To: design team
Subject: kick-off, indoor transport robot with shelf

Our customer equips factories and hospitals with internal transport. It wants a self-driving indoor robot that carries goods on a three-level shelf, and it will also sell the base with top modules of its own. We expect 400 a year.

**Load and duty**
- 200 kg on the base, with the shelf or module counted in. The shelf itself takes 900 N of goods over its levels.
- Each level at least 350 x 550 mm clear, with 300 mm between levels.
- At least 0.9 m/s laden, on 5 % ramps too. It crosses 20 mm lift gaps and bevelled sills 15 mm high.
- Four hours between charges.

**Size and mass**
- No part beyond 700 mm wide or 1,300 mm high. It turns on the spot in a 1.3 m aisle.
- At most 100 kg with the shelf, unladen.

**Interfaces**
- Top modules bolt to four M10 threads on 360 x 610 mm.
- The existing 24 V dock has two sprung fingers, 52 mm apart and 74 mm above the floor. They give 25 A and may arrive 9 mm to one side.

**People and safety**
- ISO 3691-4. It must notice people all round, and show its state by light on every side.
- Emergency stop and reset within reach of someone standing, 0.9 to 1.3 m up.
- It holds on the ramp without power. Staff can still push it away when it is stopped, faulty or switched off.
- It survives 250 N from a hand on the stop button or the top of the shelf, and 150 N from a foot on the low covers.
- Dry rooms, IP20.

**Cost**
Works cost below 15,000 euros, and no more than 40,000 euros for all tooling. The customer's own technicians service it, so wearing and electrical parts must come out with hand tools.

**Design reasoning**

I start with the worst mass. The base should come to about 70 kg and the shelf to 15 kg. With 200 kg on top, shelf included, 270 kg rolls, or 2,650 N. On a 5 % ramp that asks 132 N. Add 135 N to accelerate at 0.5 m/s² and about 35 N of rolling resistance, and the drive must pull 302 N.

**Turning in 1.3 m and keeping grip**

The robot steers by two driven wheels at different speeds. An axle at one end, with castors at the other, is the simplest layout, but with the axle 310 mm behind the middle the far corner sweeps about 800 mm, a 1.6 m circle. I put the axle 40 mm behind the middle. The front corners then sweep 550 mm, a 1.10 m circle, and the robot needs castors at both ends.

Six wheels don't all stay on a real floor by themselves. Sprung drive wheels between four castors fixed to the frame would need 302 / 0.6 = 503 N of spring force to pull the full load. The empty robot weighs 834 N, so only 331 N would be left on four castors. I choose a rocker on each side instead, with a drive wheel at its front and a rear castor behind, so that grip grows with the load. The frame stands on the two rocker pivots and the two front castors.

The pivot's place is a compromise. Near the axle it gives grip; near the castor it stops the frame from tipping backward. Each brake gives 18 N m at its wheel, so 2 x 18 / 0.0625 = 576 N could stop 177 kg (robot and shelf goods) at 3.3 m/s². With goods spread over the levels I estimate the mass centre 0.48 m above the pivots. Pivots 210 mm behind the middle let the nose lift at 9.81 x 210 / 480 = 4.3 m/s². At 125 mm it would lift at 2.6, so I take 210. A hydraulic damper on each rocker stills the pitching.

What does that leave for grip? Driving forward on the level, the pivots bear 2,650 x 262 / 472 = 1,470 N. The pull itself unloads the wheels: 138 x 1,470 / (308 + 0.6 x 125) = 530 N stays on the pair, which pulls 318 N at a friction of 0.6. That is only 5 % above 302 N on an assumed friction, so grip isn't shown. Just after reversing, with the castors still turned, 62 x 1,634 / (232 + 0.6 x 125) = 330 N stays and pulls 198 N. That climbs steadily (167 N) but can't give 0.5 m/s² as well, so the drive must start gently until they swing round. Climbing forward shifts more weight to the rear; backing up a ramp takes some off.

A 15 mm sill swings a rocker about 4.1 degrees one way and 2.6 the other. Rubber buffers end the travel at 6.5 and 4.

**Drive units under a low deck**

Each wheel needs 302 / 2 x 0.0625 = 9.4 N m. A 24 V, 200 W motor with 0.64 N m, an 18:1 gearbox and 90 % efficiency gives 10.4 N m. At 3,000 rpm the 125 mm wheel runs at 1.09 m/s. A motor in line with the axle would hang 31.5 mm above the floor. I take a gearbox whose spur stage sets the motor 36 mm higher, so that its barrel clears the floor by 67.5 mm and its lead outlet by 54. Gearbox, motor, brake and encoder are 190 mm long and end 4 mm short of the robot's middle.

The gearbox's own bearings carry the wheel. If half the laden robot, 1,300 N, stands on one wheel, the outer bearing sees 1,300 x 62.5 / 26 = 3.1 kN against a static 5 kN. The wheel is polyurethane on an aluminium core, bolted to a steel hub, so a worn tread comes off with four screws once the side skirt is away.

The rockers are welded from S355 plate, 12 mm on top and 8 mm for cheek and ears, and swing on 12 mm shoulder screws in polymer bushes. The castors are bought. Turned sideways, their wheels reach 304 mm from the middle. The 700 mm limit allows that, so the skirts have arches and the base stays 580 mm wide.

**Frame and covers**

The 100 kg limit leaves room for steel. Deck, walls and battery bay are laser-cut from 4 mm S235. End walls and bay are bent, tabs locate the walls in the deck, and all are welded into a box. Two 40 x 20 mm tubes across the walls carry four turned posts with the M10 threads. The posts' necks pass through the cover and end 3.5 mm above it, so a module stands on steel and never on plastic.

The tooling limit decides the covers. An injection mould for an 890 x 580 mm lid would use up the whole sum. I vacuum-form the lid from 5 mm ABS and the four skirts from 3 mm; front and rear skirts share one tool and both flanks another. Of the covers, only the small corner pieces are injection-moulded; the wheel treads need a small mould too. The light diffusers are cut from one extruded polycarbonate section.

The shelf is 30 mm aluminium profile with plywood boards in its slots, which needs no tools of ours and lets the customer change it. Concealed connectors keep the outer faces closed, apart from four connector heads in two panel rails, whose slots both hold boards, and the stop box's screw. Each post stands on a steel foot that reaches diagonally inward, so a socket gets straight down to its M10 bolt through the bottom board's open corner. The 14 mm hole gives 2 mm of play each way for the welded frame's scatter.

**Seeing, stopping and charging**

One scanner would leave two sides blind. Two 270 degree safety scanners on opposite corners cover all four, at 192 mm above the floor, and the light band and corner covers stay below that plane. Each bracket stands on three hollow levelling screws and is clamped through them, so tightening doesn't bend it. A camera and four ultrasonic sensors add to the scanners.

A safety controller reads scanners, stop button and a separate safety encoder on each motor. It drops two contactors, safe torque off and the brake relay. The brakes close without power. A locking release switch behind a window in the left skirt feeds their coils from ahead of the main breaker, so a dead controller doesn't strand the robot.

The 24 V, 40 Ah battery lies low between the front castors. Two nickel-plated copper plates behind the front skirt meet the dock's fingers. Motor leads rise through split glands with slack for the rockers. The safety encoders' leads take a way of their own aft under the deck.

Assembly starts with the coated frame. The rockers are built on the bench, lifted between their lugs and pinned; nothing is preloaded. Then come castors, scanners, electrics, battery, light band, skirts and lid, then the shelf as one unit, and last the stop box's lid with its buttons. For service, the stop box is unplugged, the shelf comes off with four bolts and the lid then lifts.

**What holds and what doesn't**

- Payload, 200 kg: tipping and cross tubes are met by calculation with its centre near the middle; the rockers' welds have to be worked out for fatigue. The base's 687 N at 210 mm balances 1,962 N only 73 mm behind the pivots, so a load centred more than about 280 mm behind the middle lifts the nose. Braking in reverse, on a ramp or not, brings that point forward: the brakes push with up to 576 N, 0.22 of the laden weight. With the load's centre 300 mm above the posts, and so 530 mm above the pivots, the nose lifts at about 160 mm. A plate glued to the lid beside an M10 thread therefore allows a top module with its load 100 mm behind the middle and 300 mm above the posts. It doesn't apply to the shelf, whose laden centre lies about 0.5 m above the posts, but which weighs only 107 kg with its goods; its nose-lift limits are given below. With all of it on one pair of posts, the cross tube sees about 45 MPa, against 235 for S235.
- Shelf, 900 N: to be tested. Clear space is met, with 390 x 607 mm at the tightest level and 300 mm of height from rail to rail.
- Speed: met, 1.09 m/s. Torque on the ramp is met; grip on it is to be tested, above all in reverse and just after a change of direction.
- Lift gap: met, as a wheel sinks 0.8 mm into 20 mm. Bevelled sills are to be tested. From rest I expect a square step of only some 4 mm to be climbed.
- Four hours: about 175 W from 960 Wh gives 5.5 hours, to be tested.
- Width 607 mm with castors sideways, height 1,090 mm, turning circle 1.10 m, mass about 85 kg: met.
- M10 pattern: met, 360 x 610 mm. Dock fingers: met, as the plates' middles lie 52 mm apart and each is 36 wide, 18 to either side against 9.
- Stop and reset at 1.02 m: met. ISO 3691-4 and all-round detection: to be tested. Light on every side: met, with an LED strip on each.
- Holding on the ramp: met, 18 N m against about 4 per wheel. At worst, nose uphill after reversing, the drive wheels carry (62 x 1,634 - 125 x 132) / 232 = 366 N and need a friction of 0.36, below the 0.6 assumed.
- Pushing by hand: met as long as the battery's disconnect switch, beside the release, is on. Only a battery so flat that its protection has cut out would hold the robot until a charger is plugged in. So a small 24 V pack with the charger's plug is to come with each robot: with the disconnect switch off, it feeds the brakes, which take 0.6 A, through the charging socket.
- 250 N on button and shelf: missed on the empty robot, which tips first: at about 160 N sideways and an estimated 180 N rearward at the top rail, and at 834 x 262 / 1,018 = 215 N forward at the button. Strength is to be tested. It tips because the shelf is tall, the base narrow and the pivots lie ahead of the rear castors. The shelf is therefore as low as 300 mm between levels allows, 1.09 m; one 83 mm taller would tip the robot at about 150 N sideways. Before release the robot still needs ballast up to the 100 kg limit, wheels set further apart and pivots further back, as its tipping edges must then lie 250 x 1.09 / 981 = 0.28 m out on every side. Whether swivelling castors and the drive wheels' grip allow that within 700 mm has to be laid out, together with a place for the ballast; if they don't, the conflict must go to the customer.
- 150 N on a skirt: pushed at the lowest edge midway between two steel hangers, each hanger sees 150 x 111 / (2 x 67) = 124 MPa at its screw hole against 235 and holds; a push right at one hanger, which could see twice that, and the ABS are to be tested.
- Goods all on the top level lower the nose-lift limit to about 3.1 m/s², so heavy goods belong low. The brakes could reach 3.3, but the nose lifts when braking in reverse, and there the drive wheels slip first: with all weight on the pivots and the castors turned by reversing, at 0.6 x 9.81 x 62 / (232 + 0.6 x 125) = 1.2 m/s². Even before they turn, it would take a friction of about 1.0 to lift the nose, so hard stops in reverse are to be tested, and the scanner fields must follow the stopping distances measured.
- IP20: to be tested. Service with hand tools: met for wheels, drives, battery and controls, which are screwed or clipped; to be tested for the pressed-in pivot bushes and the stuck-on buffers and light strips.
- Cost: not costed; works cost and tooling have to be added up against 15,000 and 40,000 euros before release. Vacuum-formed covers, shared tools, laser-cut steel and stock profile serve it.

The model still has the narrower wheel spacing and the pivots 210 mm behind the middle, and it lacks the ballast and the 24 V pack.

design.py (build123d, millimetres) builds the pieces and their assembly, and ends with product, the parts list, where each made piece names the folder of its shop programs. Its other words: bodies: what moves as one, the first standing still; joins: how the copies of a body hold; joints: a tree, each at 0 in the pose drawn; stops: copies that meet at the end of a range; loops: pins that close a linkage; couples: gears, screws, belts and cables; rolls: how it runs on the floor; order: each copy with the way it comes from, and how far; show: about six seconds of the product at work; along: threaded on before the wire is fixed; carries: the load of its use; yearly: how many are made in a year; spec: the ratings, loads, sizes and flows of such a product; drives: what moves each axis; tools: tool points with their payload; unit: two parts of one bought reducer or screw; harnesses: wires and cables with their ends, holds and runs, cut to length. Part 1 of 4:

FILE: design.py
"""+y is forward, +x the robot's right, the floor is z = 0."""
import math

from build123d import *


UP = (Align.CENTER, Align.CENTER, Align.MIN)
DOWN = (Align.CENTER, Align.CENTER, Align.MAX)
SIDES = (1, -1)  # right, then left
PITCH = {3: 0.5, 4: 0.7, 5: 0.8, 6: 1, 8: 1.25, 10: 1.5}
CLEAR = {3: 3.4, 4: 4.5, 5: 5.5, 6: 6.6, 8: 9, 10: 11}
COARSE_M4, WASHER_M4, WASHER_M5, WASHER_M8 = 4.8, (9, 4.3, 0.8), (15, 5.3, 1.2), (16, 8.4, 1.6)  # hole to ISO 273; ISO 7089, the M5 to ISO 7093

# ---- Base and axes
LENGTH, WIDTH, HEIGHT = 890, 580, 352
GROUND = 50  # clearance under frame, skirts and motors; only the wheels' bearings, close beside the wheels, lie lower
WHEEL_D, WHEEL_W = 125, 32
AXLE_Z = WHEEL_D / 2
AXLE_Y, TRACK = -40, 445  # drive axle
CASTOR_X, CASTOR_REAR, CASTOR_FRONT = 203, AXLE_Y - 270, AXLE_Y + 340
CASTOR_H, CASTOR_TRAIL = 145, 38  # low build, to leave the rockers their travel under the deck
CASTOR_PLATE, CASTOR_HOLES = (104, 80, 3), (80, 60)  # standard castor plate, four M8
CASTOR_SKEW = 20  # the plates are turned to clear the scanners
CASTORS = {"rear left": (-CASTOR_X, CASTOR_REAR, -50), "rear right": (CASTOR_X, CASTOR_REAR, -18),
           "front left": (-CASTOR_X, CASTOR_FRONT, 0), "front right": (CASTOR_X, CASTOR_FRONT, 0)}  # x, y, swivel angle

# ---- Top cover
RIM_Z, SHOULDER_Z = 207, 317
COVER_CUT, COVER_R, COVER_DRAFT, COVER_EDGE = 28, 22, 3, 7  # each corner is a facet between two blends
PLATEAU, PLATEAU_R, PLATEAU_DRAFT = (464, 800), 14, 18  # the raised load deck, at its top
PLATEAU_EDGE, PLATEAU_BLEND = 7, 16
COVER_WALL = 3.3  # drawn from 5 mm sheet
COVER_PLAY = (0.3, 4)  # on the module posts: a hole and a slot locate the cover, two wide holes take its shrinkage
SOCKET_AT, SOCKET_WINDOW = (172, -98), (40, 120)  # sockets for the top module
LOAD_PLATE, LOAD_PLATE_AT = (80, 40, 1), (-110, -305)  # beside a module post

# ---- Skirts, light band, corner covers
SKIRT_X, SKIRT_Y = WIDTH / 2 - 4, LENGTH / 2 - 2  # outer faces
SKIRT_TOP, ARCH_Z = 168, 143
SKIRT_DEEP, SKIRT_WALL, SKIRT_DRAFT, SKIRT_EDGE = 16, 2.5, 4, 5
END_SKIRT, END_APRON = 200, 88  # half widths at the top and at the foot
SIDE_SKIRT, SIDE_APRON = 357, 176
ARCH_LEAN, ARCH_R = 32, 52
BAND_TOP, BAND_DEEP, BAND_FOOT, BAND_WALL, BAND_MITRE = 186, 44, 58, 2, 28
BAND_SCREW, BAND_LEAD_D = 51, 8  # a diffuser's screws from the skirt's face; hole for a strip's lead
END_BAND_SCREWS, SIDE_BAND_SCREWS = (-140, 140), (-230, -70, 70, 230)
HANGER, HANGER_SCREW = (30, 60, 98), 36  # skirt hangers: wide, deep from the skirt's face, high; their screw from that face
END_HANGERS, SIDE_HANGERS = (-68, 68), (-140, 0, 140)
STRIP_IN, STRIP = 26, (10, 3)  # LED strips under the diffusers
END_STRIP, SIDE_STRIP = 350, 650
END_LEAD, SIDE_LEAD, LEAD_Z = -40, 175, 177  # where a strip's lead passes diffuser and wall
CORNER_TOP, CORNER_LEG, CORNER_CUT, CORNER_WALL = 185.5, 82, 30, 2.5
CORNER_DRAFT = 2
CORNER_MAGNETS, CORNER_PEGS, PEG_D = [(63, 27), (27, 63)], [(74, 40), (40, 74)], 10
PEG_TIP, RIB_T = (4, 4), 1.3  # a peg's coned tip: across its end, long; it finds its hole from 3 mm aside
CORNER_RIB = (11, 34, 45)  # two ribs stand on the deck's edge: off the corner's diagonal; from, to along it
POWER_BUTTON_Z, POWER_D, POWER_DEEP = 174, 12, 23

# ---- Scanners
SCANNER_AT, SCAN_Z = (233, -389), 192
SCANNER_W, SCANNER_BACK, SCANNER_H = 102, 58, 152
HOOD_D, HOOD_Z, HOOD_H = 94, SCAN_Z - 36, 58
SCANNER_HOLES = [(x, z) for x in (-30, 30) for z in (232, 294)]  # M5 in its back
BRACKET_T, BRACKET_SINK = 5, 11.4
JACKS, JACK_GAP = [(-28, 249), (-28, 281), (28, 265)], 2  # a bracket stands on three hollow levelling screws, and is clamped through each
JACK, JACK_HEAD, JACK_NUT = (10, 1, 11), (12, 4.5), (14, 3)  # thread, pitch, length; flats and height of head and lock nut
PLUG_WINDOW = (24, 48, 273)  # for the two outlets of the scanner's system plug: wide, high, height of its middle

# ---- Shelf
PROFILE, POST_R, RAIL_R = 30, 11, 3
SLOT, SLOT_LIP, SLOT_WIDE, SLOT_DEEP = 8.2, 2.2, 16.5, 8  # slot 8 of the 30 profile system
RAIL_CORE, POST_CORE, PROFILE_WALL = (7.3, 11, 5.4), (6.8, 14, 1), 1.8  # bore, the boss round it, its corner radius; a post's is tapped M8
POST_BORE = POST_CORE[0]
POST_X, POST_Y = 210, 335
LEVELS = (427, 757, 1087)  # top faces of the rails, with 300 between one rail and the next; a taller shelf tips sooner
PANEL_T, PANEL_IN = 8, 7.5  # boards, and how far they reach into the slots
TONGUE, TONGUE_W = 7.6, 8.5  # the boards' edges are routed to this, whatever the sheet's thickness
PANEL_R = 12  # the panels' corners clear the connectors
END_RAIL, SIDE_RAIL = 2 * POST_X - PROFILE, 2 * POST_Y - PROFILE
BARREL_D, BARREL_IN, BARREL_L = 12, 18, 21  # cross barrel of a concealed connector
ANCHOR_D, ANCHOR_L = 7, 26
SET_L, SET_TIP = 12, 1.5  # ISO 4027 M6: length, flat of its 90 degree point
DRAW = 0.8  # the point bears on the far flank of the anchor's conical seat, and has so much draw left when the joint is tight
FOOT_T, FOOT_REACH, FOOT_HOLE, FOOT_SINK = 8, 30, 14, 18.2  # the M10 bolt has 2 mm of play each way, for the welded frame's scatter
FOOT_NECK, BOLT_WAY = 28, 15  # a foot's tongue; the bottom board's corners stay so far from the bolts, for a socket
POST_THREAD, CAP_T = 26, 3  # depth of the M8 in a post
FOAM_T, FOAM_GAP = 5, 3.5  # foam pads as cut, and the gap that squeezes them
FOOT_Z = HEIGHT + FOAM_GAP
POST_Z = FOOT_Z + FOOT_T
BOX = (110, 78, 76)  # stop box: wide, high, deep
BOX_LID, BOX_WALL, LID_SINK, BUTTON_PITCH = 20, 2, 6.5, 36
BOX_BOLT_Z = 1011
BOX_CABLE_Z, BOX_HOLE, BOX_SLEEVE = 996, 8.4, 12  # a sleeve carries the bolt's force across the hollow post
BOX_TOP_SCREWS, SLOT_COVER_L = (20, -33), 140  # two more screws hold the box to the top rail; a strip keeps its cable in the post's slot
BUTTON_D, BEZEL_D, BEZEL_H, RESET_D = 22, 29.5, 11, 22.5
MUSHROOM = (40, 19, 39)  # across, high, its top above the lid
STOP_BLOCK, RESET_BLOCK = (10, 38, 47), (10, 38, 52)  # contact blocks: wide, long, deep behind the lid
TRAVEL = {"Stop": 5, "Reset": 4, "Power": 1.5}  # of the buttons
BOX_AT = (END_RAIL / 2 - BOX[0] / 2, -POST_Y - 28, LEVELS[2] - PROFILE - BOX[1] / 2)  # middle of its face
CARTON, CARTON_AT, TAPE = (285, 330, 92), (-38, 100), (50, 0.2)
TABLET, TABLET_AT = (135, 200, 7), (-122, -205)

# ---- Welded frame
FRAME_T, PLATE_T = 4, 8
DECK_Z = 163
DECK_TOP = DECK_Z + FRAME_T
DECK = (2 * (SKIRT_X - SKIRT_DEEP - 2), 2 * (SKIRT_Y - SKIRT_DEEP - 2))
WALL_X, WALL_Y, WALL_TOP, WALL_SEAM = 224, 380, 310, 285  # outer faces, inside both scanners' lines of sight
WALL_BACK = SCANNER_BACK + BRACKET_T + JACK_GAP  # from a scanner's axis to the slanted wall behind it
WALL_CUT = WALL_X + WALL_Y - SCANNER_AT[0] + SCANNER_AT[1] + WALL_BACK * math.sqrt(2)
TAB, END_TABS, SIDE_TABS = 30, (-130, 130), (-225, 60, 225)
BATTERY = (171, 275, 130)
BAY, BAY_Y = [size + 2 * (FOAM_GAP + FRAME_T) for size in BATTERY[:2]], 175
BAY_FRONT, BAY_R = BAY_Y + BAY[1] / 2, 10  # corners of the deck's opening
PAD, PAD_R = CASTOR_PLATE[:2], 10
SPACER_T = DECK_Z - PLATE_T - CASTOR_H
CROSS, CROSS_WALL, CROSS_R, CROSS_L = (40, 20), 2.5, 4, 456
CROSS_TOP = WALL_TOP + CROSS[1]
MODULE_X, MODULE_Y, MODULE_D, POST_NECK = POST_X - FOOT_REACH, POST_Y - FOOT_REACH, 28, 20  # module posts, with the M10 threads for top modules
NECK_H = COVER_WALL + FOAM_GAP  # higher than the cover's sheet is thick before forming
ROUND_AT, ROUND_D, ROUND_SCREWS = (120, 258), 46, 42  # seat in a side wall for the loudspeaker; the battery switch has the same flange

# ---- Rockers and drive units; along the axle, sizes run outward from the gearbox's flange
# Each rocker carries a drive wheel and a rear castor, so that all six wheels stay down and the drive wheels' grip grows with the load.
# The frame stands on the front castors and on the two pivots, which lie close to the rear castors; a damper on each rocker stills its pitching.
FLANGE_X, CARRIER_T = 194, 12
PIVOT_Y, PIVOT_Z, PIVOT_L = AXLE_Y - 170, 125, 80
SWING = (-6.5, 4)  # with the castors reversed, a 20 mm sill takes -5.5 degrees under the drive wheels and 3.4 under the rear castors
DAMPER_Y, DAMPER_Z, DAMPER_PIN = PIVOT_Y + 100, (62, 152), (10, 20)  # its lower and upper eye; shoulder of their screws
DAMPER, DAMPER_ROD, DAMPER_EYE, DAMPER_STROKE = (15, 66), (6, 48), (17, 19.6), (-13, 9)  # across and long; in and out from where it stands
BUSH = (12, 14, 9)
BUSH_PRESS, LUG_GAP = 0.06, 1.4  # between a lug and the rocker's ear: a bush's flange and 0.4 of play
LUG_TIP, LUG_BEVEL, EAR_TIP = 18, (6, 20), 15  # below the pivot; lead-in for the rocker: long, degrees
INNER_LUG = FLANGE_X - DAMPER_PIN[1]  # inner faces of the lugs, which are welded in line on a jig pin
OUTER_LUG = INNER_LUG + PIVOT_L - PLATE_T - 0.5
EARS = ((OUTER_LUG - LUG_GAP, 1), (INNER_LUG + LUG_GAP, -1))  # outer faces of a rocker's ears, and the way each looks
CARRIER_TOP, CARRIER_FRONT, CARRIER_BLEND = CASTOR_H + CARRIER_T, PIVOT_Y + 36, 30
TAPER_Y = PIVOT_Y - 58.5  # behind this the castor's seat is thinned, so that it lies flat on its buffer at the end of the swing
CHEEK_TAIL, CHEEK_DIP = (PIVOT_Y - 54, CASTOR_H - 2), 108  # the cheek runs out in a snipe above the castor's sweep; its dip clears the damper's screw
BUFFER, SEAT_BUFFER, BUFFER_R = (20, 50, 5), (60, 40, 2), 5  # under the deck: over the cheek, and over the castor
SPUR, SPUR_W, PLANETARY = (32, 40), 12, 14.4  # teeth of module 1; 18 to 1 in all: 0.64 N m and 3000 rpm give 10.4 N m and 167 rpm, 1.1 m/s
MOTOR_RISE = sum(SPUR) / 2  # the spur stage sets the motor above the axle
GEARBOX_D, GEARBOX_L, MOTOR_L, ENCODER_L = 62, 74, 70, 17
CASE_W, CASE_L, CASE_DROP = 68, 43, 25  # the spur stage's case: wide, along the axle, below it
BRAKE_D, BRAKE_L = 56, 29
OUTLET, OUTLET_LEAN = MOTOR_L - 10, 15  # of the motor's lead, behind the gearbox; the leads leave rearward and rise by so many degrees
PILOT_D, PILOT_L, GEARBOX_THREAD = 32, 5, 12
GEARBOX_HOLES = [(up, s * 28) for up in (3, 33) for s in SIDES]
SHAFT_D, SHAFT_FROM, SHAFT_TO = 16, 10, 44
KEY, KEY_AT, KEY_FLOOR, KEYWAY_TO = (25, 5, 5), 26, 5, 10.3  # DIN 6885 A
BEARING, BEARINGS_AT = (20, 42, 12), (-14, -40)  # the gearbox's two 6004 ball bearings: 1300 N on the wheel asks 3.1 of their static 5 kN
HUB_NECK, HUB_FLANGE, HUB_PILOT, WHEEL_PCD = 30, 60, 28, 44
FLANGE_FROM, WEB_FROM, WEB_TO, HUB_TO = 19, 28, 35, SHAFT_TO + 1.5
HUB_WASHER = (25, CLEAR[5], 5)
WHEEL_FROM = TRACK / 2 - WHEEL_W / 2 - FLANGE_X
CORE_D, CORE_RECESS = 113, 101
TREAD_KEY, TREAD_KEYS = (3, 1.5), (5, 24)  # grooves that hold the tread on its core: wide, deep; where they start
LEAD_IN, SLIP = 0.5, 0.04  # chamfer of seats, and what a pilot is smaller than its bore

# ---- Electrics
TRAY_T = 2
MAT_T, STRAP_W, FOAM_L = 3, 30, 140
MAT, MAT_R = (BATTERY[0] - 8, BATTERY[1] - 6), 6
BATTERY_Z = GROUND + FRAME_T + MAT_T
STRAP_Z, STRAP_SCREW = BATTERY_Z + BATTERY[2] + FOAM_GAP, BAY[1] / 2 + 13
DIN_Y, DIN_L, DIN = -272, 390, (35, 7.5)  # top-hat rail to EN 60715
DIN_SCREWS = (-170, 25, 170)
ON_RAIL = {"Stabiliser": [-170], "Safety controller": [-107], "Fuse holder": [-50, -30], "Distribution block": [-10, 10],
           "Contactor": [50, 90, 130], "Brake relay": [170], "Brake terminal": [188]}  # fuses: safety circuit, dock sensing; blocks: minus, plus; contactors: charging, then the two of the stop circuit
DEVICE_L = 84
DUCT_Y, DUCT_X, DUCT_END, DUCT_H, DUCT_PITCH = -175, 110, 285, 60, 20
CROSS_DUCT, LONG_DUCT = (400, 40), (DUCT_END - DUCT_Y - 20, 30)
LONG_DUCT_Y, DUCT_SCREW = DUCT_END - LONG_DUCT[0] / 2, 150
CONTROLLER, CONTROLLER_Y, CONTROLLER_HOLES = (123, 83, 25), -42, (112, 60)
TRAY_X, TRAY_Y, TRAY_L, TRAY_SCREWS = -212, 110, 350, (-162, 0, 146)
COMPUTER, COMPUTER_AT, VESA = (52, 117, 112), (-85, 72), 75  # places on the tray; VESA 75
ROUTER, ROUTER_AT = (28, 113, 89), (80, 80)
BOARD, BOARD_AT, BOARD_HOLES, STANDOFF_H = (80, 150, 1.6), (174, 205), (70, 70), 12  # six holes
BOARD_Z, STANDOFF_STUD = DECK_TOP + STANDOFF_H, 3
BOARD_PLUGS = {"J1": (-29, -57), "J2": (-29, -38), "J5": (-28, -15.5), "J3": (-29, 22), "J4": (-29, 50), "J6": (28, 13)}
SOCKET_Z, SOCKET_SCREWS = HEIGHT - 6, [(-42, 292), (42, 292)]
SOCKETS = {"Stop socket": (-38, 16), "Module socket": (-4, 20), "Network socket": (34, 24)}  # along the plate, thread
SONAR_X, SONAR_Y, SONAR_Z, SONAR_D = 106, 186, 144, 18  # two in the front skirt's face, one in each side skirt's
SERVICE_X, SERVICE_Y, SERVICE_Z = -254, 75, 108  # inner face and middle of the panel behind the left skirt's window
SERVICE, SERVICE_FLANGE, SERVICE_SCREWS, SERVICE_WINDOW = (96, 88), 57, (50, 41), (92, 84)
SWITCH_Y, BREAKER_Y, BREAKER_PITCH = 95, 49, 20
ON_PANEL = ("Brake release", "Brake breaker", "Main breaker", "Electronics breaker")  # beside the battery switch, from below
BREAKER, BREAKER_NECK = (30, 18, 40), 12
CAMERA, CAMERA_HOLES, CAMERA_TILT = (90, 25, 25), 45, 15
CAMERA_Y, CAMERA_DROP, CAMERA_FOOT = 392, 38, (25, -22)
CAMERA_WINDOW, DOCK_WINDOW = (100, 38, 136), (100, 26, 74)  # the dock's two sprung fingers reach through the lower one, 9 mm aside at most
CHARGE_BLOCK, CHARGE_Z, CONTACT_THREAD = (140, 50, 50), GROUND + 1, 15
CONTACT_X, CONTACT_W, CONTACT_T, CONTACT_HOLES = 26, 36, 3, [(-9, 93), (9, 93)]
CHARGE_SCREW, CHARGE_SINK = (57, 80), (10, 30)  # the block's screws lie deep, out of the fingers' reach
TERMINAL_Z = 108  # the cable's lug is bolted to the copper above the block: no plastic bears the contact force
GLAND_D, GLAND_Y, GLAND_X, LEAD_D = 20, -136, {"motor": 66, "encoder": 24}, {"motor": 7.6, "encoder": 6}
SPEED_GLANDS, SPEED_TIES = [(-72, -359), (-104, -359)], [(-10, PIVOT_Y), (-40, PIVOT_Y)]  # the safety encoders' leads run aft under the deck, away from the motors' leads
DECK_GROMMETS = [(88, 362), (-88, 362), (146, 115), (-146, 115), (-146, 55), (-146, 15)]
EARTH_AT, CHARGE_SOCKET_IN, CHARGE_SOCKET_HOLES = (-195, -125), 70, 19
TIE_MOUNTS = [(-70, -335, 0), (-150, -325, 0), (-208, -250, 90), (150, 320, 0)]  # x, y, the cable's heading
SONAR_TIE = 200  # under the deck
STOP_CABLE, STOP_CABLE_LOW = (END_RAIL / 2 - 8, 8 - SIDE_RAIL / 2), (MODULE_X - 24, 8 - SIDE_RAIL / 2)  # through the middle board, and through the bottom one
STOP_TIES = [(STOP_CABLE[0] - 4, 652), (STOP_CABLE_LOW[0], 500)]

X, Y, Z = Vector(1, 0, 0), Vector(0, 1, 0), Vector(0, 0, 1)


def tan(degrees):
    return math.tan(math.radians(degrees))


def facing(at, out, across=None):
    """A place whose z points along out."""
    return Plane(Vector(at), x_dir=across or (Y if abs(Vector(out).X) > 0.99 else X), z_dir=out).location


def grid(dx, dy):
    return [(i * dx / 2, j * dy / 2) for j in (-1, 1) for i in (-1, 1)]


def level_edges(part, z):
    return part.edges().filter_by(Plane.XY).filter_by_position(Axis.Z, z - 0.01, z + 0.01)


def bent_section(points, t, radius=None):
    """Sheet of thickness t to the left of a line of points, bent on an inside radius of t, or the one given."""
    line, radius = [Vector(p) for p in points], radius or t
    ways = [(b - a).normalized() for a, b in zip(line, line[1:])]
    left = [Z.cross(w) for w in ways]
    other = [p + (m + n) * (t / (1 + m.dot(n))) for p, m, n in zip(line, left[:1] + left, left + left[-1:])]
    with BuildSketch() as section:
        Polygon(*[(p.X, p.Y) for p in line + other[::-1]], align=None)
        for k in range(1, len(line) - 1):
            outer, inner = (line[k], other[k]) if ways[k - 1].cross(ways[k]).Z > 0 else (other[k], line[k])
            fillet(section.vertices().sort_by_distance(inner)[0], radius)
            fillet(section.vertices().sort_by_distance(outer)[0], radius + t)
    return section.sketch


def half_section(*points):
    """Radius and height of a turned piece, to be revolved about z."""
    with BuildSketch(Plane.XZ) as section:
        with BuildLine():
            Polyline(*points, close=True)
        make_face()
    return section.sketch


def bore(places, d, depth):
    with Locations(*places):
        Cylinder(d / 2, depth, align=DOWN, mode=Mode.SUBTRACT)


# ================================================================ Places
HALVES = [Rot(0, 0, 0), Rot(0, 0, 180)]  # the rear, then the front
FLANKS = [Rot(0, 0, 90), Rot(0, 0, 270)]  # the right, then the left
END_FACES = [h * Pos(0, -SKIRT_Y) for h in HALVES]
SIDE_FACES = [f * Pos(0, -SKIRT_X) for f in FLANKS]
ON_RIM = Pos(0, SKIRT_DEEP) * Rot(90, 0, 0)
HANGERS = [f * Pos(x, 0, DECK_Z) for faces, row in ((END_FACES, END_HANGERS), (SIDE_FACES, SIDE_HANGERS)) for f in faces for x in row]
BAND_BOLTS = [f * Pos(x, BAND_SCREW, DECK_TOP) for faces, row in ((END_FACES, END_BAND_SCREWS), (SIDE_FACES, SIDE_BAND_SCREWS)) for f in faces for x in row]
CORNERS = [h * Pos(-SKIRT_X, -SKIRT_Y) for h in HALVES]
POWER_BUTTON_SEAT = Rot(0, 0, -45) * Pos(0, CORNER_CUT / math.sqrt(2) + (POWER_BUTTON_Z - ARCH_Z) * tan(CORNER_DRAFT), POWER_BUTTON_Z) * Rot(90 - CORNER_DRAFT, 0, 0)
POWER_BUTTON = CORNERS[1] * POWER_BUTTON_SEAT
CHARGE_SOCKET = CORNERS[0] * Rot(0, 0, -45) * Pos(0, CHARGE_SOCKET_IN, DECK_TOP)
SCANNERS = [h * Pos(SCANNER_AT) * Rot(0, 0, 45) for h in HALVES]  # each looks along its own -y
SLANTS = [Pos(s * (WALL_X - WALL_CUT / 2), WALL_CUT / 2 - WALL_Y) * Rot(0, 0, s * 45) for s in SIDES]  # outer faces of the rear wall's corners
CORNER_GROMMET = SLANTS[1] * facing((0, 0, DECK_TOP + 15), -Y)
SONARS = [*[facing((s * SONAR_X, SKIRT_Y, SONAR_Z), Y) for s in SIDES], *[facing((s * SKIRT_X, SONAR_Y, SONAR_Z), X * s) for s in SIDES]]
JACK_SEATS = [facing((x, WALL_BACK + FRAME_T, z), Y) for x, z in JACKS]
LEAD_GROMMETS = [*[h * facing((END_LEAD, -WALL_Y, LEAD_Z), -Y) for h in HALVES], *[facing((s * WALL_X, -SIDE_LEAD, LEAD_Z), X * s) for s in SIDES]]

PADS = [Pos(x, y, CASTOR_H) * Rot(0, 0, -math.copysign(CASTOR_SKEW, x * y)) for x, y, _ in CASTORS.values()]
CASTOR_BOLTS = [p * Pos(at) for p in PADS for at in grid(*CASTOR_HOLES)]
FORKS = [Pos(x, y, CASTOR_H) * Rot(0, 0, angle) for x, y, angle in CASTORS.values()]
CASTOR_AXLE = facing((0, -CASTOR_TRAIL, AXLE_Z - CASTOR_H), -X)
DRIVES = [facing((s * FLANGE_X, AXLE_Y, AXLE_Z), X * s, Z) for s in SIDES]
LEAD_WAY = (-Y).rotate(Axis.X, -OUTLET_LEAN)
MOTORS = [facing((s * (FLANGE_X - GEARBOX_L), AXLE_Y, AXLE_Z + MOTOR_RISE), X * s, X.cross(LEAD_WAY)) for s in SIDES]
GEARBOX_BOLTS = [Pos(p) for p in GEARBOX_HOLES]
DAMPER_FEET, DAMPER_HEADS = ([Pos(s * (INNER_LUG + FLANGE_X) / 2, DAMPER_Y, z) for s in SIDES] for z in DAMPER_Z)
WHEEL_BOLTS = [Rot(0, 0, 90 * k) * Pos(WHEEL_PCD / 2, 0) for k in range(4)]
FLIP = Rot(180, 0, 0)


def on_pivot(side, x, way=1):
    return facing((side * x, PIVOT_Y, PIVOT_Z), X * (side * way), Y * (side * way))


def upright(side, x):
    """For a plate that is drawn in the side view, and reaches outward from x."""
    return facing((side * (x + PLATE_T / 2) - PLATE_T / 2, 0, 0), X)


def on_deck(x, y):
    return Pos(x, y, DECK_TOP)


RAIL_PLACES = {name: [on_deck(x, DIN_Y) * Pos(0, 0, DIN[1]) for x in row] for name, row in ON_RAIL.items()}
DUCTS = [on_deck(0, DUCT_Y), *[on_deck(s * DUCT_X, LONG_DUCT_Y) * Rot(0, 0, 90) for s in SIDES]]
TRAY = on_deck(TRAY_X, TRAY_Y)
COMPUTER_HOLES = [facing((0, y, z), -X) for y, z in grid(VESA, VESA)]
ROUTER_HOLES = [facing((0, s * VESA / 2, 0), -X) for s in SIDES]
TRAY_HOLES = [*[Pos(0, *COMPUTER_AT) * p for p in COMPUTER_HOLES], *[Pos(0, *ROUTER_AT) * p for p in ROUTER_HOLES]]
TRAY_FEET = [Pos(18, y) for y in TRAY_SCREWS]
BOARD_FEET = [Pos(s * BOARD_HOLES[0] / 2, k * BOARD_HOLES[1]) for s in SIDES for k in (-1, 0, 1)]
CAMERA_BRACKET = Pos(0, CAMERA_Y, DECK_Z)
CAMERA_SEAT = Rot(CAMERA_TILT, 0, 0) * Pos(0, 0, -CAMERA_DROP)
CAMERA_BOLTS = [facing((s * CAMERA_HOLES / 2, 0, 0), -Y) for s in SIDES]
CAMERA_FEET = [Pos(s * CAMERA_FOOT[0], CAMERA_FOOT[1]) for s in SIDES]
CHARGE_BOLTS = [facing((s * CHARGE_SCREW[0], 0, CHARGE_SCREW[1]), Y) for s in SIDES]
CONTACT_BOLTS = [facing((s * CONTACT_X + x, CHARGE_BLOCK[1], z), Y) for s in SIDES for x, z in CONTACT_HOLES]
TERMINALS = [facing((s * CONTACT_X, BAY_FRONT + CHARGE_BLOCK[1] + CONTACT_T, TERMINAL_Z), Y) for s in SIDES]
ROUND_SEAT = facing((ROUND_AT[0], FRAME_T, ROUND_AT[1]), Y)  # on a side wall's inner face
ROUND_BOLTS = [Pos(p) for p in grid(ROUND_SCREWS, ROUND_SCREWS)]
SWITCH_SEAT = facing((SERVICE_X, SWITCH_Y, SERVICE_Z), X)
BREAKER_SEATS = {name: facing((SERVICE_X, BREAKER_Y, SERVICE_Z + (k - 1.5) * BREAKER_PITCH), X) for k, name in enumerate(ON_PANEL)}
BATTERY_PADS = [*[Pos(0, BAY_Y) * turn * facing((0, FRAME_T - size / 2, DECK_Z - STRAP_W), Y) for turns, size in zip((FLANKS, HALVES), BAY) for turn in turns],
                facing((0, BAY_Y, STRAP_Z), -Z, Y)]  # on the bay's four walls, and under the strap
SIDE_WALLS = [f * Pos(0, -WALL_X) for f in FLANKS]
SOCKET_BOLTS = [facing((SOCKET_AT[1] + y, FRAME_T, z), Y) for y, z in SOCKET_SCREWS]
SOCKET_PLACES = {name: Pos(SOCKET_AT[0], SOCKET_AT[1] + y, SOCKET_Z) for name, (y, _) in SOCKETS.items()}
GLANDS = [on_deck(s * x, GLAND_Y) for x in GLAND_X.values() for s in SIDES] + [on_deck(*at) for at in SPEED_GLANDS]
SIDE_WALL_TAPS = [*[ROUND_SEAT * p for p in ROUND_BOLTS], *SOCKET_BOLTS]
DECK_TAPS = {  # thread, and its places on the deck
    "skirt": (4, [p * Pos(0, HANGER_SCREW, FRAME_T) for p in HANGERS]),
    "diffuser": (4, BAND_BOLTS),
    "rail": (4, [on_deck(x, DIN_Y) for x in DIN_SCREWS]),
    "strap": (4, [on_deck(0, BAY_Y + s * STRAP_SCREW) for s in SIDES]),
    "earth": (4, [on_deck(*EARTH_AT)]),
    "duct": (4, [d * Pos(s * DUCT_SCREW, 0) for d in DUCTS for s in SIDES]),
    "controller": (4, [on_deck(x, CONTROLLER_Y + y) for x, y in grid(*CONTROLLER_HOLES)]),
    "tray": (4, [TRAY * p for p in TRAY_FEET]),
    "camera": (4, [on_deck(0, CAMERA_Y) * p for p in CAMERA_FEET]),
    "service": (4, [on_deck(SERVICE_X + SERVICE_SCREWS[0], SERVICE_Y + s * SERVICE_SCREWS[1]) for s in SIDES]),
    "board": (3, [on_deck(*BOARD_AT) * p for p in BOARD_FEET]),
    "socket": (3, [CHARGE_SOCKET * Pos(s * CHARGE_SOCKET_HOLES / 2, 0) for s in SIDES])}
MOUNTS = [*[on_deck(x, y) * Rot(0, 0, a) for x, y, a in TIE_MOUNTS], *[facing((s * SONAR_TIE, SONAR_Y, DECK_Z), -Z) for s in SIDES],
          *[facing((*at, DECK_Z), -Z, Y) for at in SPEED_TIES], *[facing((x, PANEL_T / 2 - POST_Y, z), Y, Z) for x, z in STOP_TIES],
          Pos(BOX_AT[0], BOX_AT[1] + BOX[2] - 14, BOX_AT[2] - BOX[1] / 2 + BOX_WALL)]

# Profiles run along their own z, with their slots toward their own +x and +y.
POSTS = [Pos(i * POST_X, j * POST_Y) * Rot(0, 0, a) for i, j, a in ((1, -1, 90), (-1, -1, 0), (1, 1, 180), (-1, 1, 270))]  # the first carries the stop box
FEET = [p * Pos(0, 0, FOOT_Z) for p in POSTS]  # each reaches inward across the corner, clear of both rails
FOOT_BOLTS = [f * Pos(FOOT_REACH, FOOT_REACH, FOOT_T) for f in FEET]
MODULE_POSTS = [Pos(p.position.X, p.position.Y) for p in FOOT_BOLTS]
LEVEL_Z = [z - PROFILE / 2 for z in LEVELS]


def rail_place(x, y, level, slot_x, slot_y):
    return facing((x, y, LEVEL_Z[level]), slot_x.cross(slot_y), slot_x)


def rail_ends(length, closed):
    """Both ends of a rail: z points into it, x to the face from which the barrel goes in (a slot, or the closed face opposite)."""
    return [facing((0, 0, -s * length / 2), Z * s, -X if closed else X) for s in SIDES]


SIDE_RAILS = [rail_place(s * POST_X, 0, k, -Z, X * -s) for k in range(3) for s in SIDES]
END_RAILS = [rail_place(0, POST_Y, 0, -Z, -Y), rail_place(0, -POST_Y, 2, -Z, Y)]
PANEL_RAILS = [rail_place(0, -POST_Y, 0, Z, Y), rail_place(0, -POST_Y, 1, Y, -Z), rail_place(0, POST_Y, 1, Z, -Y), rail_place(0, POST_Y, 2, -Y, -Z)]
ANCHORS = [place * end for rails, length, closed in ((SIDE_RAILS, SIDE_RAIL, False), (END_RAILS, END_RAIL, False), (PANEL_RAILS, END_RAIL, True))
           for place in rails for end in rail_ends(length, closed)]
BARREL_SEAT = facing((PROFILE / 2, 0, BARREL_IN), X, Z)
BARRELS = [p * BARREL_SEAT for p in ANCHORS]
BOX_BOLT_SEAT = facing((0, -PROFILE / 2, BOX_BOLT_Z - POST_Z), -Y)
TRAY_TOP = LEVEL_Z[2] - SLOT / 2 + PANEL_T
STOP_BOX = facing(BOX_AT, -Y)
STOP_BUTTON, RESET_BUTTON = STOP_BOX * Pos(-BUTTON_PITCH / 2, 0), STOP_BOX * Pos(BUTTON_PITCH / 2, 0)
BOX_TOPS = [facing((BOX_AT[0] + x, -POST_Y, LEVELS[2] - PROFILE), -Z) for x in BOX_TOP_SCREWS]
BOX_SIDE = facing((END_RAIL / 2 - BOX_WALL, -POST_Y, BOX_BOLT_Z), -X)
LID_BOLTS = [Pos(p) for p in grid(BOX[0] - 14, BOX[1] - 14)]
STOP_PLUG = SOCKET_PLACES["Stop socket"] * Pos(0, 0, 4)

# Sockets and terminals of bought units, in each unit's own frame: kind, middle of the mouth, way out, row, mouth's size
FRONT = DEVICE_L / 2
POWER_PAIR = ("ferrule", (0, FRONT, 13), Y, X, (16, 8))
PORTS = {
    "Battery": {"plug": ("SB50", (-50, -108, BATTERY[2]), Z, Y, (36, 16.5)), "data": ("JST XH 3", (40, -120, BATTERY[2]), Z, X, (10.5, 6.3))},
    "Battery switch": {"power": ("ferrule", (0, 0, 44), Z, X, (18, 9)), "tap": ("ferrule", (0, -12, 44), Z, X, (6, 6))},
    "Main breaker": {"power": ("ferrule", (0, 0, BREAKER[2]), Z, X, (25, 8))},  # one way in, two out
    "Electronics breaker": {"power": ("ferrule", (0, 0, BREAKER[2]), Z, X, (25, 8))},
    "Brake breaker": {"power": ("ferrule", (0, 0, BREAKER[2]), Z, X, (25, 8))},
    "Brake release": {"power": ("ferrule", (6, 0, BREAKER[2]), Z, X, (12, 6)), "mirror": ("ferrule", (-8, 0, BREAKER[2]), Z, X, (9, 6))},
    "Fuse holder": {"power": POWER_PAIR},
    "Distribution block": {"power": ("ferrule", (0, FRONT, 25.5), Y, Z, (49, 8))},
    "Contactor": {"power": POWER_PAIR, "tap": ("ferrule", (4, FRONT, 26), Y, X, (5, 5)), "coil": ("ferrule", (0, FRONT, 38), Y, X, (22, 5))},
    "Brake relay": {"power": POWER_PAIR, "coil": ("ferrule", (0, FRONT, 38), Y, X, (18, 5))},  # its two contacts are bridged in series
    "Brake terminal": {name: ("ferrule", (0, FRONT, 12 + 9 * k), Y, X, (10, 5)) for k, name in enumerate(("relay", "release", "right", "left"))},  # plus and minus in each row
    "Stabiliser": {"in": POWER_PAIR, "out": ("ferrule", (0, FRONT, 38), Y, X, (16, 6))},
    "Safety controller": {"drives": ("pluggable 3.81 16", (37, FRONT, 44), Y, Z, (63, 11.5)), "stop": ("pluggable 3.81 6", (17, FRONT, 36), Y, Z, (25, 11.5)),
                          "scanners": ("pluggable 3.81 16", (-3, FRONT, 36), Y, Z, (63, 11.5)), "net": ("RJ45", (-33, FRONT, 90), Y, X, (14, 13.5)),
                          "supply": ("ferrule", (-23, FRONT, 30), Y, X, (14, 5)), "dock": ("ferrule", (-23, FRONT, 44), Y, X, (14, 5)),
                          "release": ("ferrule", (-23, FRONT, 16), Y, X, (12, 5)), "pilot": ("ferrule", (-23, -FRONT, 30), -Y, X, (12, 5)),
                          **{f"{side} speed": ("M12 8", (x - ON_RAIL["Safety controller"][0], -FRONT, 95), -Y, X, (12, 12)) for side, (x, _) in zip(("right", "left"), SPEED_GLANDS)}},
    "Motor controller": {"power": ("ferrule", (10, -CONTROLLER[1] / 2, 17), -Y, X, (16, 8)),
                         "signals": ("Micro-Fit 2x2", (-30, 17, CONTROLLER[2]), Z, X, (7.5, 7.5)), "can": ("JST XH 2", (30, 17, CONTROLLER[2]), Z, X, (8, 6.3)),
                         "battery": ("JST XH 3", (8, 17, CONTROLLER[2]), Z, X, (10.5, 6.3)),
                         **{f"{side} motor": ("ferrule", (s * 38, -24, CONTROLLER[2]), Z, X, (20, 7)) for side, s in zip(("right", "left"), SIDES)},
                         **{f"{side} encoder": ("Micro-Fit 2x4", (s * 16, -24, CONTROLLER[2]), Z, X, (13.5, 7.5)) for side, s in zip(("right", "left"), SIDES)}},
    "Computer": {"supply": ("barrel", (30, -COMPUTER[1] / 2, -38), -Y, Z, (10, 10)), "board": ("USB-A", (38, -COMPUTER[1] / 2, 18), -Y, Z, (16.5, 8.5)),
                 "rear": ("USB-A", (38, -COMPUTER[1] / 2, 42), -Y, Z, (16.5, 8.5)), "net": ("RJ45", (38, COMPUTER[1] / 2, -22), Y, Z, (14, 13.5)),
                 "camera": ("USB-A", (38, COMPUTER[1] / 2, 18), Y, Z, (16.5, 8.5)), "front": ("USB-A", (38, COMPUTER[1] / 2, 42), Y, Z, (16.5, 8.5))},
    "Router": {"supply": ("barrel", (14, ROUTER[1] / 2, -34), Y, Z, (10, 10)),
               **{name: ("RJ45", (14, ROUTER[1] / 2, z), Y, Z, (14, 13.5)) for name, z in (("computer", -12), ("safety", 8), ("top", 28))}},
    "Scanner body": {"safety": ("M12 8", (0, SCANNER_BACK, PLUG_WINDOW[2] - 11), Y, X, (12, 12)), "data": ("M8 4", (0, SCANNER_BACK, PLUG_WINDOW[2] + 12), Y, X, (8, 8))},
    "Depth camera": {"usb": ("USB-C", (-CAMERA[0] / 2, CAMERA[1] / 2, 0), -X, Y, (13, 7.5))},
    "Ultrasonic sensor": {"plug": ("JST PH 4", (0, 0, -16), -Z, X, (10.3, 5))},
    "Network socket": {"inside": ("RJ45", (0, 0, -30), -Z, X, (14, 13.5)), "outside": ("RJ45", (0, 0, 4), Z, X, (14, 13.5))}}


# ================================================================ Covers
def cover_body(inset=0.0, below=0.0):
    """The top cover as a solid, inset by a wall and carried on below its rim."""
    grow = below * tan(COVER_DRAFT) - inset / math.cos(math.radians(COVER_DRAFT))
    spread = (HEIGHT - SHOULDER_Z + inset) * tan(PLATEAU_DRAFT) - inset / math.cos(math.radians(PLATEAU_DRAFT))
    with BuildPart() as body:
        with BuildSketch(Plane.XY.offset(RIM_Z - below)) as plan:
            Rectangle(WIDTH + 2 * grow, LENGTH + 2 * grow)
            chamfer(plan.vertices(), COVER_CUT + grow * (2 - math.sqrt(2)))
            fillet(plan.vertices(), COVER_R + grow)
        extrude(amount=SHOULDER_Z - inset - RIM_Z + below, taper=COVER_DRAFT)
        fillet(level_edges(body, SHOULDER_Z - inset), COVER_EDGE - inset)
        with BuildSketch(Plane.XY.offset(SHOULDER_Z - inset)):
            RectangleRounded(PLATEAU[0] + 2 * spread, PLATEAU[1] + 2 * spread, PLATEAU_R + spread)
        extrude(amount=HEIGHT - SHOULDER_Z, taper=PLATEAU_DRAFT)
        shoulder = body.faces().filter_by(Plane.XY).sort_by(Axis.Z)[1]
        fillet(shoulder.inner_wires()[0].edges(), PLATEAU_BLEND + inset)
        fillet(level_edges(body, HEIGHT - inset), PLATEAU_EDGE - inset)
    return body.part


def make_top_cover():
    outside, room = cover_body(), cover_body(COVER_WALL, 1)
    with BuildPart() as cover:
        add(outside)
        add(room, mode=Mode.SUBTRACT)
        with BuildSketch(Plane.XY.offset(HEIGHT)):
            close, wide = (POST_NECK + play for play in COVER_PLAY)
            with Locations((MODULE_X, -MODULE_Y)):
                Circle(close / 2)
            with Locations((-MODULE_X, -MODULE_Y)):
                SlotOverall(wide, close)
            with Locations(*[(s * MODULE_X, MODULE_Y) for s in SIDES]):
                Circle(wide / 2)
            with Locations(SOCKET_AT):
                RectangleRounded(*SOCKET_WINDOW, 8)
        extrude(amount=-2 * COVER_WALL, mode=Mode.SUBTRACT)
    return cover.part


def skirt_body(half, apron, inset=0.0, below=0.0):
    """A skirt as a solid, lying on its rim: x along it, y the height above the floor, z outward."""
    with BuildSketch(Plane.XY.offset(-below)) as rim:
        right = [(apron, GROUND), (apron + ARCH_LEAN, ARCH_Z), (half, ARCH_Z), (half, SKIRT_TOP)]
        Polygon(*right, *[(-x, y) for x, y in right[::-1]], align=None)
        for x, radius in ((apron, 16), (apron + ARCH_LEAN, ARCH_R), (half, 8)):
            fillet([v for v in rim.vertices() if abs(abs(v.X) - x) < 0.01], radius)
        if inset:
            offset(amount=below * tan(SKIRT_DRAFT) - inset)
    with BuildPart() as body:
        extrude(rim.sketch, amount=SKIRT_DEEP + below - inset, taper=SKIRT_DRAFT)
        fillet(level_edges(body, SKIRT_DEEP - inset), SKIRT_EDGE - inset)
    return body.part


def skirt(half, apron, sonars=(), windows=()):
    """windows: place along the skirt, width, height, and height of the middle."""
    outside, room = skirt_body(half, apron), skirt_body(half, apron, SKIRT_WALL, 1)
    with BuildPart() as shell:
        add(outside)
        add(room, mode=Mode.SUBTRACT)
        for x in sonars:
            bore([Pos(x, SONAR_Z, SKIRT_DEEP)], SONAR_D + 0.4, SKIRT_WALL)
        for x, wide, high, z in windows:
            with BuildSketch():
                with Locations((x, z)):
                    RectangleRounded(wide, high, 10)
            extrude(amount=SKIRT_DEEP, mode=Mode.SUBTRACT)
    return shell.part


def make_rear_skirt():
    return skirt(END_SKIRT, END_APRON)


def make_front_skirt():
    return skirt(END_SKIRT, END_APRON, (-SONAR_X, SONAR_X), [(0, *CAMERA_WINDOW), (0, *DOCK_WINDOW)])


def make_side_skirt():
    return skirt(SIDE_SKIRT, SIDE_APRON, [SONAR_Y])


def make_service_skirt():
    """The left skirt: a hand reaches the battery switch and all three breakers through its window."""
    return skirt(SIDE_SKIRT, SIDE_APRON, [-SONAR_Y], [(-SERVICE_Y, *SERVICE_WINDOW, SERVICE_Z)])


def make_skirt_hanger():
    """Bonded inside a skirt down to its foot, and screwed to the deck from below."""
    wide, deep, high = HANGER
    section = bent_section([(deep, 0), (SKIRT_WALL, 0), (SKIRT_WALL, -high)], FRAME_T)
    with BuildPart() as hanger:
        extrude(Plane.YZ * section, amount=wide / 2, both=True)
        fillet(hanger.edges().filter_by(Axis.Y).group_by(Axis.Z)[0] + hanger.edges().filter_by(Axis.Z).group_by(Axis.Y)[-1], 5)
        bore([Pos(0, HANGER_SCREW)], COARSE_M4, FRAME_T)
    return hanger.part


def diffuser_section():
    """Across the light band: x inward from the skirt's face, y the height above the floor."""
    lip, w = SKIRT_TOP + 0.5, BAND_WALL
    with BuildSketch() as section:
        Polygon((2, lip), (2 + w + 1, lip), (BAND_DEEP - w, BAND_TOP - w - 0.8), (BAND_DEEP - w, DECK_TOP), (BAND_FOOT, DECK_TOP),
                (BAND_FOOT, DECK_TOP + w), (BAND_DEEP, DECK_TOP + w), (BAND_DEEP, BAND_TOP), (2, lip + 1.2), align=None)
        fillet(section.vertices().sort_by(Axis.Y)[-1], 2.5)
    return section.sketch


def lead_hole(x):
    return facing((x, BAND_DEEP, LEAD_Z - 1), Y)


def diffuser(half, screws, leads):
    section = diffuser_section()
    with BuildPart() as band:
        extrude(Plane.YZ * section, amount=half, both=True)
        with BuildSketch():
            back = half - 70 * tan(BAND_MITRE)
            Polygon((-half, 0), (half, 0), (back, 70), (-back, 70), align=None)
            with Locations(*[(x, BAND_SCREW) for x in screws]):
                Circle(COARSE_M4 / 2, mode=Mode.SUBTRACT)
        extrude(amount=RIM_Z, mode=Mode.INTERSECT)
        bore([lead_hole(x) for x in leads], BAND_LEAD_D, BAND_WALL)
    return band.part


def make_end_diffuser():
    return diffuser(END_SKIRT, END_BAND_SCREWS, [END_LEAD])


def make_side_diffuser():
    return diffuser(SIDE_SKIRT, SIDE_BAND_SCREWS, [-SIDE_LEAD, SIDE_LEAD])


def corner_body(inset=0.0):
    """A drafted block whose corner at the origin is the corner cover's outside."""
    cut = CORNER_CUT + inset * tan(22.5)
    with BuildPart() as body:
        with BuildSketch(Plane.XY.offset(ARCH_Z)) as plan:
            Polygon((cut, inset), (130, inset), (130, 130), (inset, 130), (inset, cut), align=None)
            fillet(plan.vertices(), 24 - inset)
        extrude(amount=CORNER_TOP - ARCH_Z - inset, taper=CORNER_DRAFT)
        fillet(level_edges(body, CORNER_TOP - inset), 4 - inset)
    return body.part


def corner_peg():
    """Two crossed ribs with a coned tip; z = 0 is the deck's underside."""
    (tip, long), high = PEG_TIP, CORNER_TOP - CORNER_WALL - DECK_Z
    section = half_section((0, -long), (tip / 2, -long), (PEG_D / 2, 0), (PEG_D / 2 + 0.25, high), (0, high))
    with BuildPart() as peg:
        for turn in (45, 135):
            with BuildSketch(Plane.XY.offset(-long)):
                Rectangle(2 * PEG_D, RIB_T, rotation=turn)
            extrude(amount=long + high, taper=-0.6)
        revolve(section, mode=Mode.INTERSECT)
    return peg.part


def make_corner_cover():
    outside, room, peg = corner_body(), corner_body(CORNER_WALL), corner_peg()
    with BuildPart() as cover:
        add(outside)
        add(room, mode=Mode.SUBTRACT)
        with BuildSketch(Plane.XY.offset(ARCH_Z)):
            Polygon((-5, -5), (CORNER_LEG, -5), (CORNER_LEG, 48), (48, CORNER_LEG), (-5, CORNER_LEG), align=None)
        extrude(amount=RIM_Z - ARCH_Z, taper=CORNER_DRAFT, mode=Mode.INTERSECT)
        tall = CORNER_TOP - CORNER_WALL - DECK_TOP
        with Locations(*[(x, y, DECK_TOP) for x, y in CORNER_MAGNETS]):  # cored bosses with a seat for a magnet
            Cone(6.3, 6.6, tall, align=UP)
            Cone(4.7, 4.5, tall, align=UP, mode=Mode.SUBTRACT)
            Cylinder(5.05, 3, align=UP, mode=Mode.SUBTRACT)
        fillet([root for root in level_edges(cover, CORNER_TOP - CORNER_WALL) if root.is_closed], 0.8)
        with Locations(*[(x, y, DECK_Z) for x, y in CORNER_PEGS]):  # pegs take a knock into the deck
            add(peg)
        aside, start, stop = CORNER_RIB
        with BuildSketch(Plane.XY.offset(DECK_TOP).rotated((0, 0, -45))):  # ribs take a push on the nose
            with Locations(*[(s * aside, (start + stop) / 2) for s in SIDES]):
                Rectangle(RIB_T, stop - start)
        extrude(amount=tall, taper=-0.6)
    return cover.part


def make_button_corner_cover():
    blank = make_corner_cover()
    with BuildPart() as cover:
        add(blank)
        with Locations(POWER_BUTTON_SEAT):
            Cylinder(POWER_D / 2 + 0.1, 2 * CORNER_WALL + 1, mode=Mode.SUBTRACT)
    return cover.part


# ================================================================ Frame
def make_deck_plate():
    with BuildPart() as deck:
        with BuildSketch() as plan:
            x, y, cut, a, b = DECK[0] / 2, DECK[1] / 2, CORNER_CUT - 9, SCANNER_AT[0] - 52, SCANNER_AT[1] + 52
            rear = [(-x, cut - y), (cut - x, -y), (a, -y), (a, b - 30), (a + 30, b), (x, b)]  # cut back round the scanner's hood
            Polygon(*rear, *[(-u, -v) for u, v in rear], align=None)
            fillet(plan.vertices(), 8)
            with Locations((0, BAY_Y)):
                RectangleRounded(BAY[0] - 2 * FRAME_T, BAY[1] - 2 * FRAME_T, BAY_R, mode=Mode.SUBTRACT)
            with Locations(*[h * Pos(t, FRAME_T / 2 - WALL_Y) for h in HALVES for t in END_TABS], *[w * Pos(t, FRAME_T / 2) for w in SIDE_WALLS for t in SIDE_TABS]):
                Rectangle(TAB + 0.4, FRAME_T + 0.4, mode=Mode.SUBTRACT)
            lugs = [(INNER_LUG - PLATE_T / 2, PIVOT_Y), (OUTER_LUG + PLATE_T / 2, PIVOT_Y), (INNER_LUG - PLATE_T / 2, DAMPER_Y)]
            with Locations(*[(s * u, v) for s in SIDES for u, v in lugs]):
                Rectangle(PLATE_T + 0.4, TAB + 0.4, mode=Mode.SUBTRACT)
            for places, d in (([Pos(p) for p in DECK_GROMMETS], 20), (GLANDS, GLAND_D + 0.4), ([c * Pos(p) for c in CORNERS for p in CORNER_PEGS], PEG_D + 0.8)):
                with Locations(*[(p.position.X, p.position.Y) for p in places]):
                    Circle(d / 2, mode=Mode.SUBTRACT)
        extrude(amount=FRAME_T)
        for d, places in DECK_TAPS.values():
            bore([Pos(0, 0, -DECK_Z) * p for p in places], d, FRAME_T)
    return deck.part


def wall_tabs(row, y):
    with Locations(*[(t, y + FRAME_T / 2, DECK_TOP) for t in row]):
        Box(TAB, FRAME_T, FRAME_T - 0.5, align=DOWN)

def make_end_wall():
    right = [(WALL_X - WALL_CUT, -WALL_Y), (WALL_X, WALL_CUT - WALL_Y), (WALL_X, -WALL_SEAM)]
    section = bent_section([(-x, y) for x, y in right[::-1]] + right, FRAME_T)
    with BuildPart() as wall:
        extrude(Pos(0, 0, DECK_TOP) * section, amount=WALL_TOP - DECK_TOP)
        wall_tabs(END_TABS, -WALL_Y)
        with BuildSketch(Plane.XZ.offset(WALL_Y)):
            with Locations((-66, 255), (66, 255)):
                RectangleRounded(110, 60, 12)
        extrude(amount=-FRAME_T, mode=Mode.SUBTRACT)
        with BuildSketch(Plane(SCANNERS[0] * facing((0, WALL_BACK, PLUG_WINDOW[2]), -Y))):
            RectangleRounded(*PLUG_WINDOW[:2], 8)
        extrude(amount=-FRAME_T, mode=Mode.SUBTRACT)
        bore([SCANNERS[0] * p for p in JACK_SEATS], JACK[0], FRAME_T)
        bore(LEAD_GROMMETS[:1], 12, FRAME_T)
        bore([CORNER_GROMMET], 20, FRAME_T)
    return wall.part


def make_side_wall():
    with BuildPart() as wall:
        with BuildSketch(Plane.XZ):
            with Locations((0, DECK_TOP)):
                Rectangle(2 * WALL_SEAM, WALL_TOP - DECK_TOP, align=(Align.CENTER, Align.MIN))
            with Locations(*[(x, 248) for x in (-215, -100, 15, 215)]):
                RectangleRounded(90, 56, 12, mode=Mode.SUBTRACT)
            with Locations(ROUND_AT):
                Circle(ROUND_D / 2, mode=Mode.SUBTRACT)
            with Locations((-SIDE_LEAD, LEAD_Z), (SIDE_LEAD, LEAD_Z)):
                Circle(6, mode=Mode.SUBTRACT)
        extrude(amount=-FRAME_T)
        wall_tabs(SIDE_TABS, 0)
        bore(SIDE_WALL_TAPS, 4, FRAME_T)
    return wall.part


def make_battery_bay():
    (w, l), relief = BAY, 3 * FRAME_T
    across, along = (bent_section([(-a / 2, DECK_Z), (-a / 2, GROUND), (a / 2, GROUND), (a / 2, DECK_Z)], FRAME_T) for a in BAY)
    with BuildPart() as bay:
        extrude(Plane.XZ * across, amount=l / 2 - relief, both=True)
        extrude(Plane.YZ * along, amount=w / 2 - relief, both=True)
        bore([Pos(0, l / 2) * p for p in CHARGE_BOLTS], 4, FRAME_T)
    return bay.part


def make_castor_spacer():
    with BuildPart() as spacer:
        with BuildSketch():
            RectangleRounded(*PAD, PAD_R)
            RectangleRounded(CASTOR_HOLES[0] - 24, CASTOR_HOLES[1], PAD_R, mode=Mode.SUBTRACT)
        extrude(amount=SPACER_T)
    return spacer.part


def make_castor_pad():
    with BuildPart() as pad:
        with BuildSketch():
            RectangleRounded(*PAD, PAD_R)
            Circle(15, mode=Mode.SUBTRACT)
            with GridLocations(*CASTOR_HOLES, 2, 2):
                Circle(4, mode=Mode.SUBTRACT)
        extrude(amount=PLATE_T)
    return pad.part


def pivot_lug(hole):
    high = DECK_Z - PIVOT_Z
    with BuildPart() as lug:
        with BuildSketch() as outline:
            Polygon((-15, -LUG_TIP), (15, -LUG_TIP), (42, high), (-42, high), align=None)
            fillet(outline.vertices().group_by(Axis.Y)[0], 14)
            with Locations((0, high)):
                Rectangle(TAB, 2 * FRAME_T - 1)
            Circle(hole / 2, mode=Mode.SUBTRACT)
        extrude(amount=PLATE_T)
        long, angle = LUG_BEVEL
        with BuildSketch(Plane.YZ):
            Polygon((-LUG_TIP, 0), (long - LUG_TIP, 0), (-LUG_TIP, long * tan(angle)), align=None)
        extrude(amount=TAB, both=True, mode=Mode.SUBTRACT)
    return lug.part


def make_outer_lug():
    plain = pivot_lug(BUSH[0])
    with BuildPart() as lug:
        add(plain)
        chamfer([mouth for mouth in level_edges(lug, PLATE_T) if mouth.is_closed], 2 * LEAD_IN)
    return lug.part


def make_inner_lug():
    return pivot_lug(10)


def make_damper_lug():
    low = DAMPER_Z[1] - 12
    with BuildPart() as lug:
        with BuildSketch() as outline:
            Polygon((DAMPER_Y - 10, low), (DAMPER_Y + 10, low), (DAMPER_Y + 25, DECK_Z), (DAMPER_Y - 25, DECK_Z), align=None)
            fillet(outline.vertices().group_by(Axis.Y)[0], 10)
            with Locations((DAMPER_Y, DECK_Z)):
                Rectangle(TAB, 2 * FRAME_T - 1)
            with Locations((DAMPER_Y, DAMPER_Z[1])):
                Circle(4, mode=Mode.SUBTRACT)
        extrude(amount=PLATE_T)
    return lug.part


def make_cross_member():
    with BuildPart() as tube:
        with BuildSketch(Plane.YZ):
            RectangleRounded(*CROSS, CROSS_R)
            offset(amount=-CROSS_WALL, mode=Mode.SUBTRACT)
        extrude(amount=CROSS_L / 2, both=True)
        bore([Pos(s * MODULE_X, 0, CROSS[1] / 2) for s in SIDES], POST_NECK + 0.2, CROSS_WALL)
    return tube.part


def make_module_post():
    """The cover lies on its shoulder under a foam ring; a top module stands on the neck, steel on steel."""
    high, neck, c = FOOT_Z - CROSS_TOP, POST_NECK / 2, LEAD_IN
    section = half_section((5, -CROSS_WALL), (neck - c, -CROSS_WALL), (neck, c - CROSS_WALL), (neck, 0), (MODULE_D / 2, 0), (MODULE_D / 2, high - NECK_H),
                           (neck, high - NECK_H), (neck, high - c), (neck - c, high), (5, high))
    with BuildPart() as post:
        revolve(section)
    return post.part


def make_cover_ring():
    return ring(PROFILE, POST_NECK, FOAM_T)


def make_load_plate():
    """Engraved with the limits for the centre of a top module with its load: 100 mm behind the middle, 300 mm above the posts."""
    with BuildPart() as plate:
        with BuildSketch():
            RectangleRounded(*LOAD_PLATE[:2], 3)
        extrude(amount=LOAD_PLATE[2])
    return plate.part


def make_scanner_bracket():
    with BuildPart() as plate:
        with BuildSketch(Plane.XZ):
            with Locations((0, (SCANNER_HOLES[0][1] + SCANNER_HOLES[1][1]) / 2)):
                RectangleRounded(84, 86, 6)
            with Locations((0, PLUG_WINDOW[2])):
                RectangleRounded(*PLUG_WINDOW[:2], 8, mode=Mode.SUBTRACT)
            with Locations(*JACKS):
                Circle(2, mode=Mode.SUBTRACT)
        extrude(amount=-BRACKET_T)
        with Locations(*[facing((x, BRACKET_T, z), Y) for x, z in SCANNER_HOLES]):
            CounterSinkHole(CLEAR[5] / 2, BRACKET_SINK / 2, counter_sink_angle=90)
    return plate.part


# ================================================================ Drive unit
def seat_thickness(y):
    return CARRIER_T - max(0, TAPER_Y - y) * tan(SWING[1])


def make_right_carrier():
    """The rocker's top plate: a neck over both ears and the cheek, in line with the castor, blends into the castor's seat."""
    (outer, _), (inner, _), rear = *EARS, CASTOR_REAR - PAD[1]
    with BuildPart() as carrier:
        with BuildSketch(Plane.XY.offset(CASTOR_H)) as plan:
            Polygon((inner, CASTOR_REAR), (outer, CASTOR_REAR), (outer, CARRIER_FRONT), (inner, CARRIER_FRONT), align=None)
            fillet(plan.vertices().group_by(Axis.Y)[-1], PAD_R)
            with Locations((CASTOR_X, CASTOR_REAR)):
                RectangleRounded(*PAD, PAD_R, rotation=CASTOR_SKEW)
            fillet([v for v in plan.vertices() if v.Y < PIVOT_Y and min(abs(v.X - inner), abs(v.X - outer)) < 0.01], CARRIER_BLEND)
            with Locations(SCANNER_AT):  # hollowed to pass the scanner's hood
                Circle(HOOD_D / 2 + 4, mode=Mode.SUBTRACT)
        extrude(amount=CARRIER_T)
        with BuildSketch(Plane.YZ):
            Polygon((TAPER_Y, CARRIER_TOP), (rear, CARRIER_TOP), (rear, CASTOR_H + seat_thickness(rear)), align=None)
        extrude(amount=WIDTH / 2, dir=X, mode=Mode.SUBTRACT)
        bore([p * FLIP for p in CASTOR_BOLTS[4:8]], 8, CARRIER_T)
    return carrier.part


def make_left_carrier():
    right = make_right_carrier()
    with BuildPart() as carrier:
        mirror(right, about=Plane.YZ)
    return carrier.part
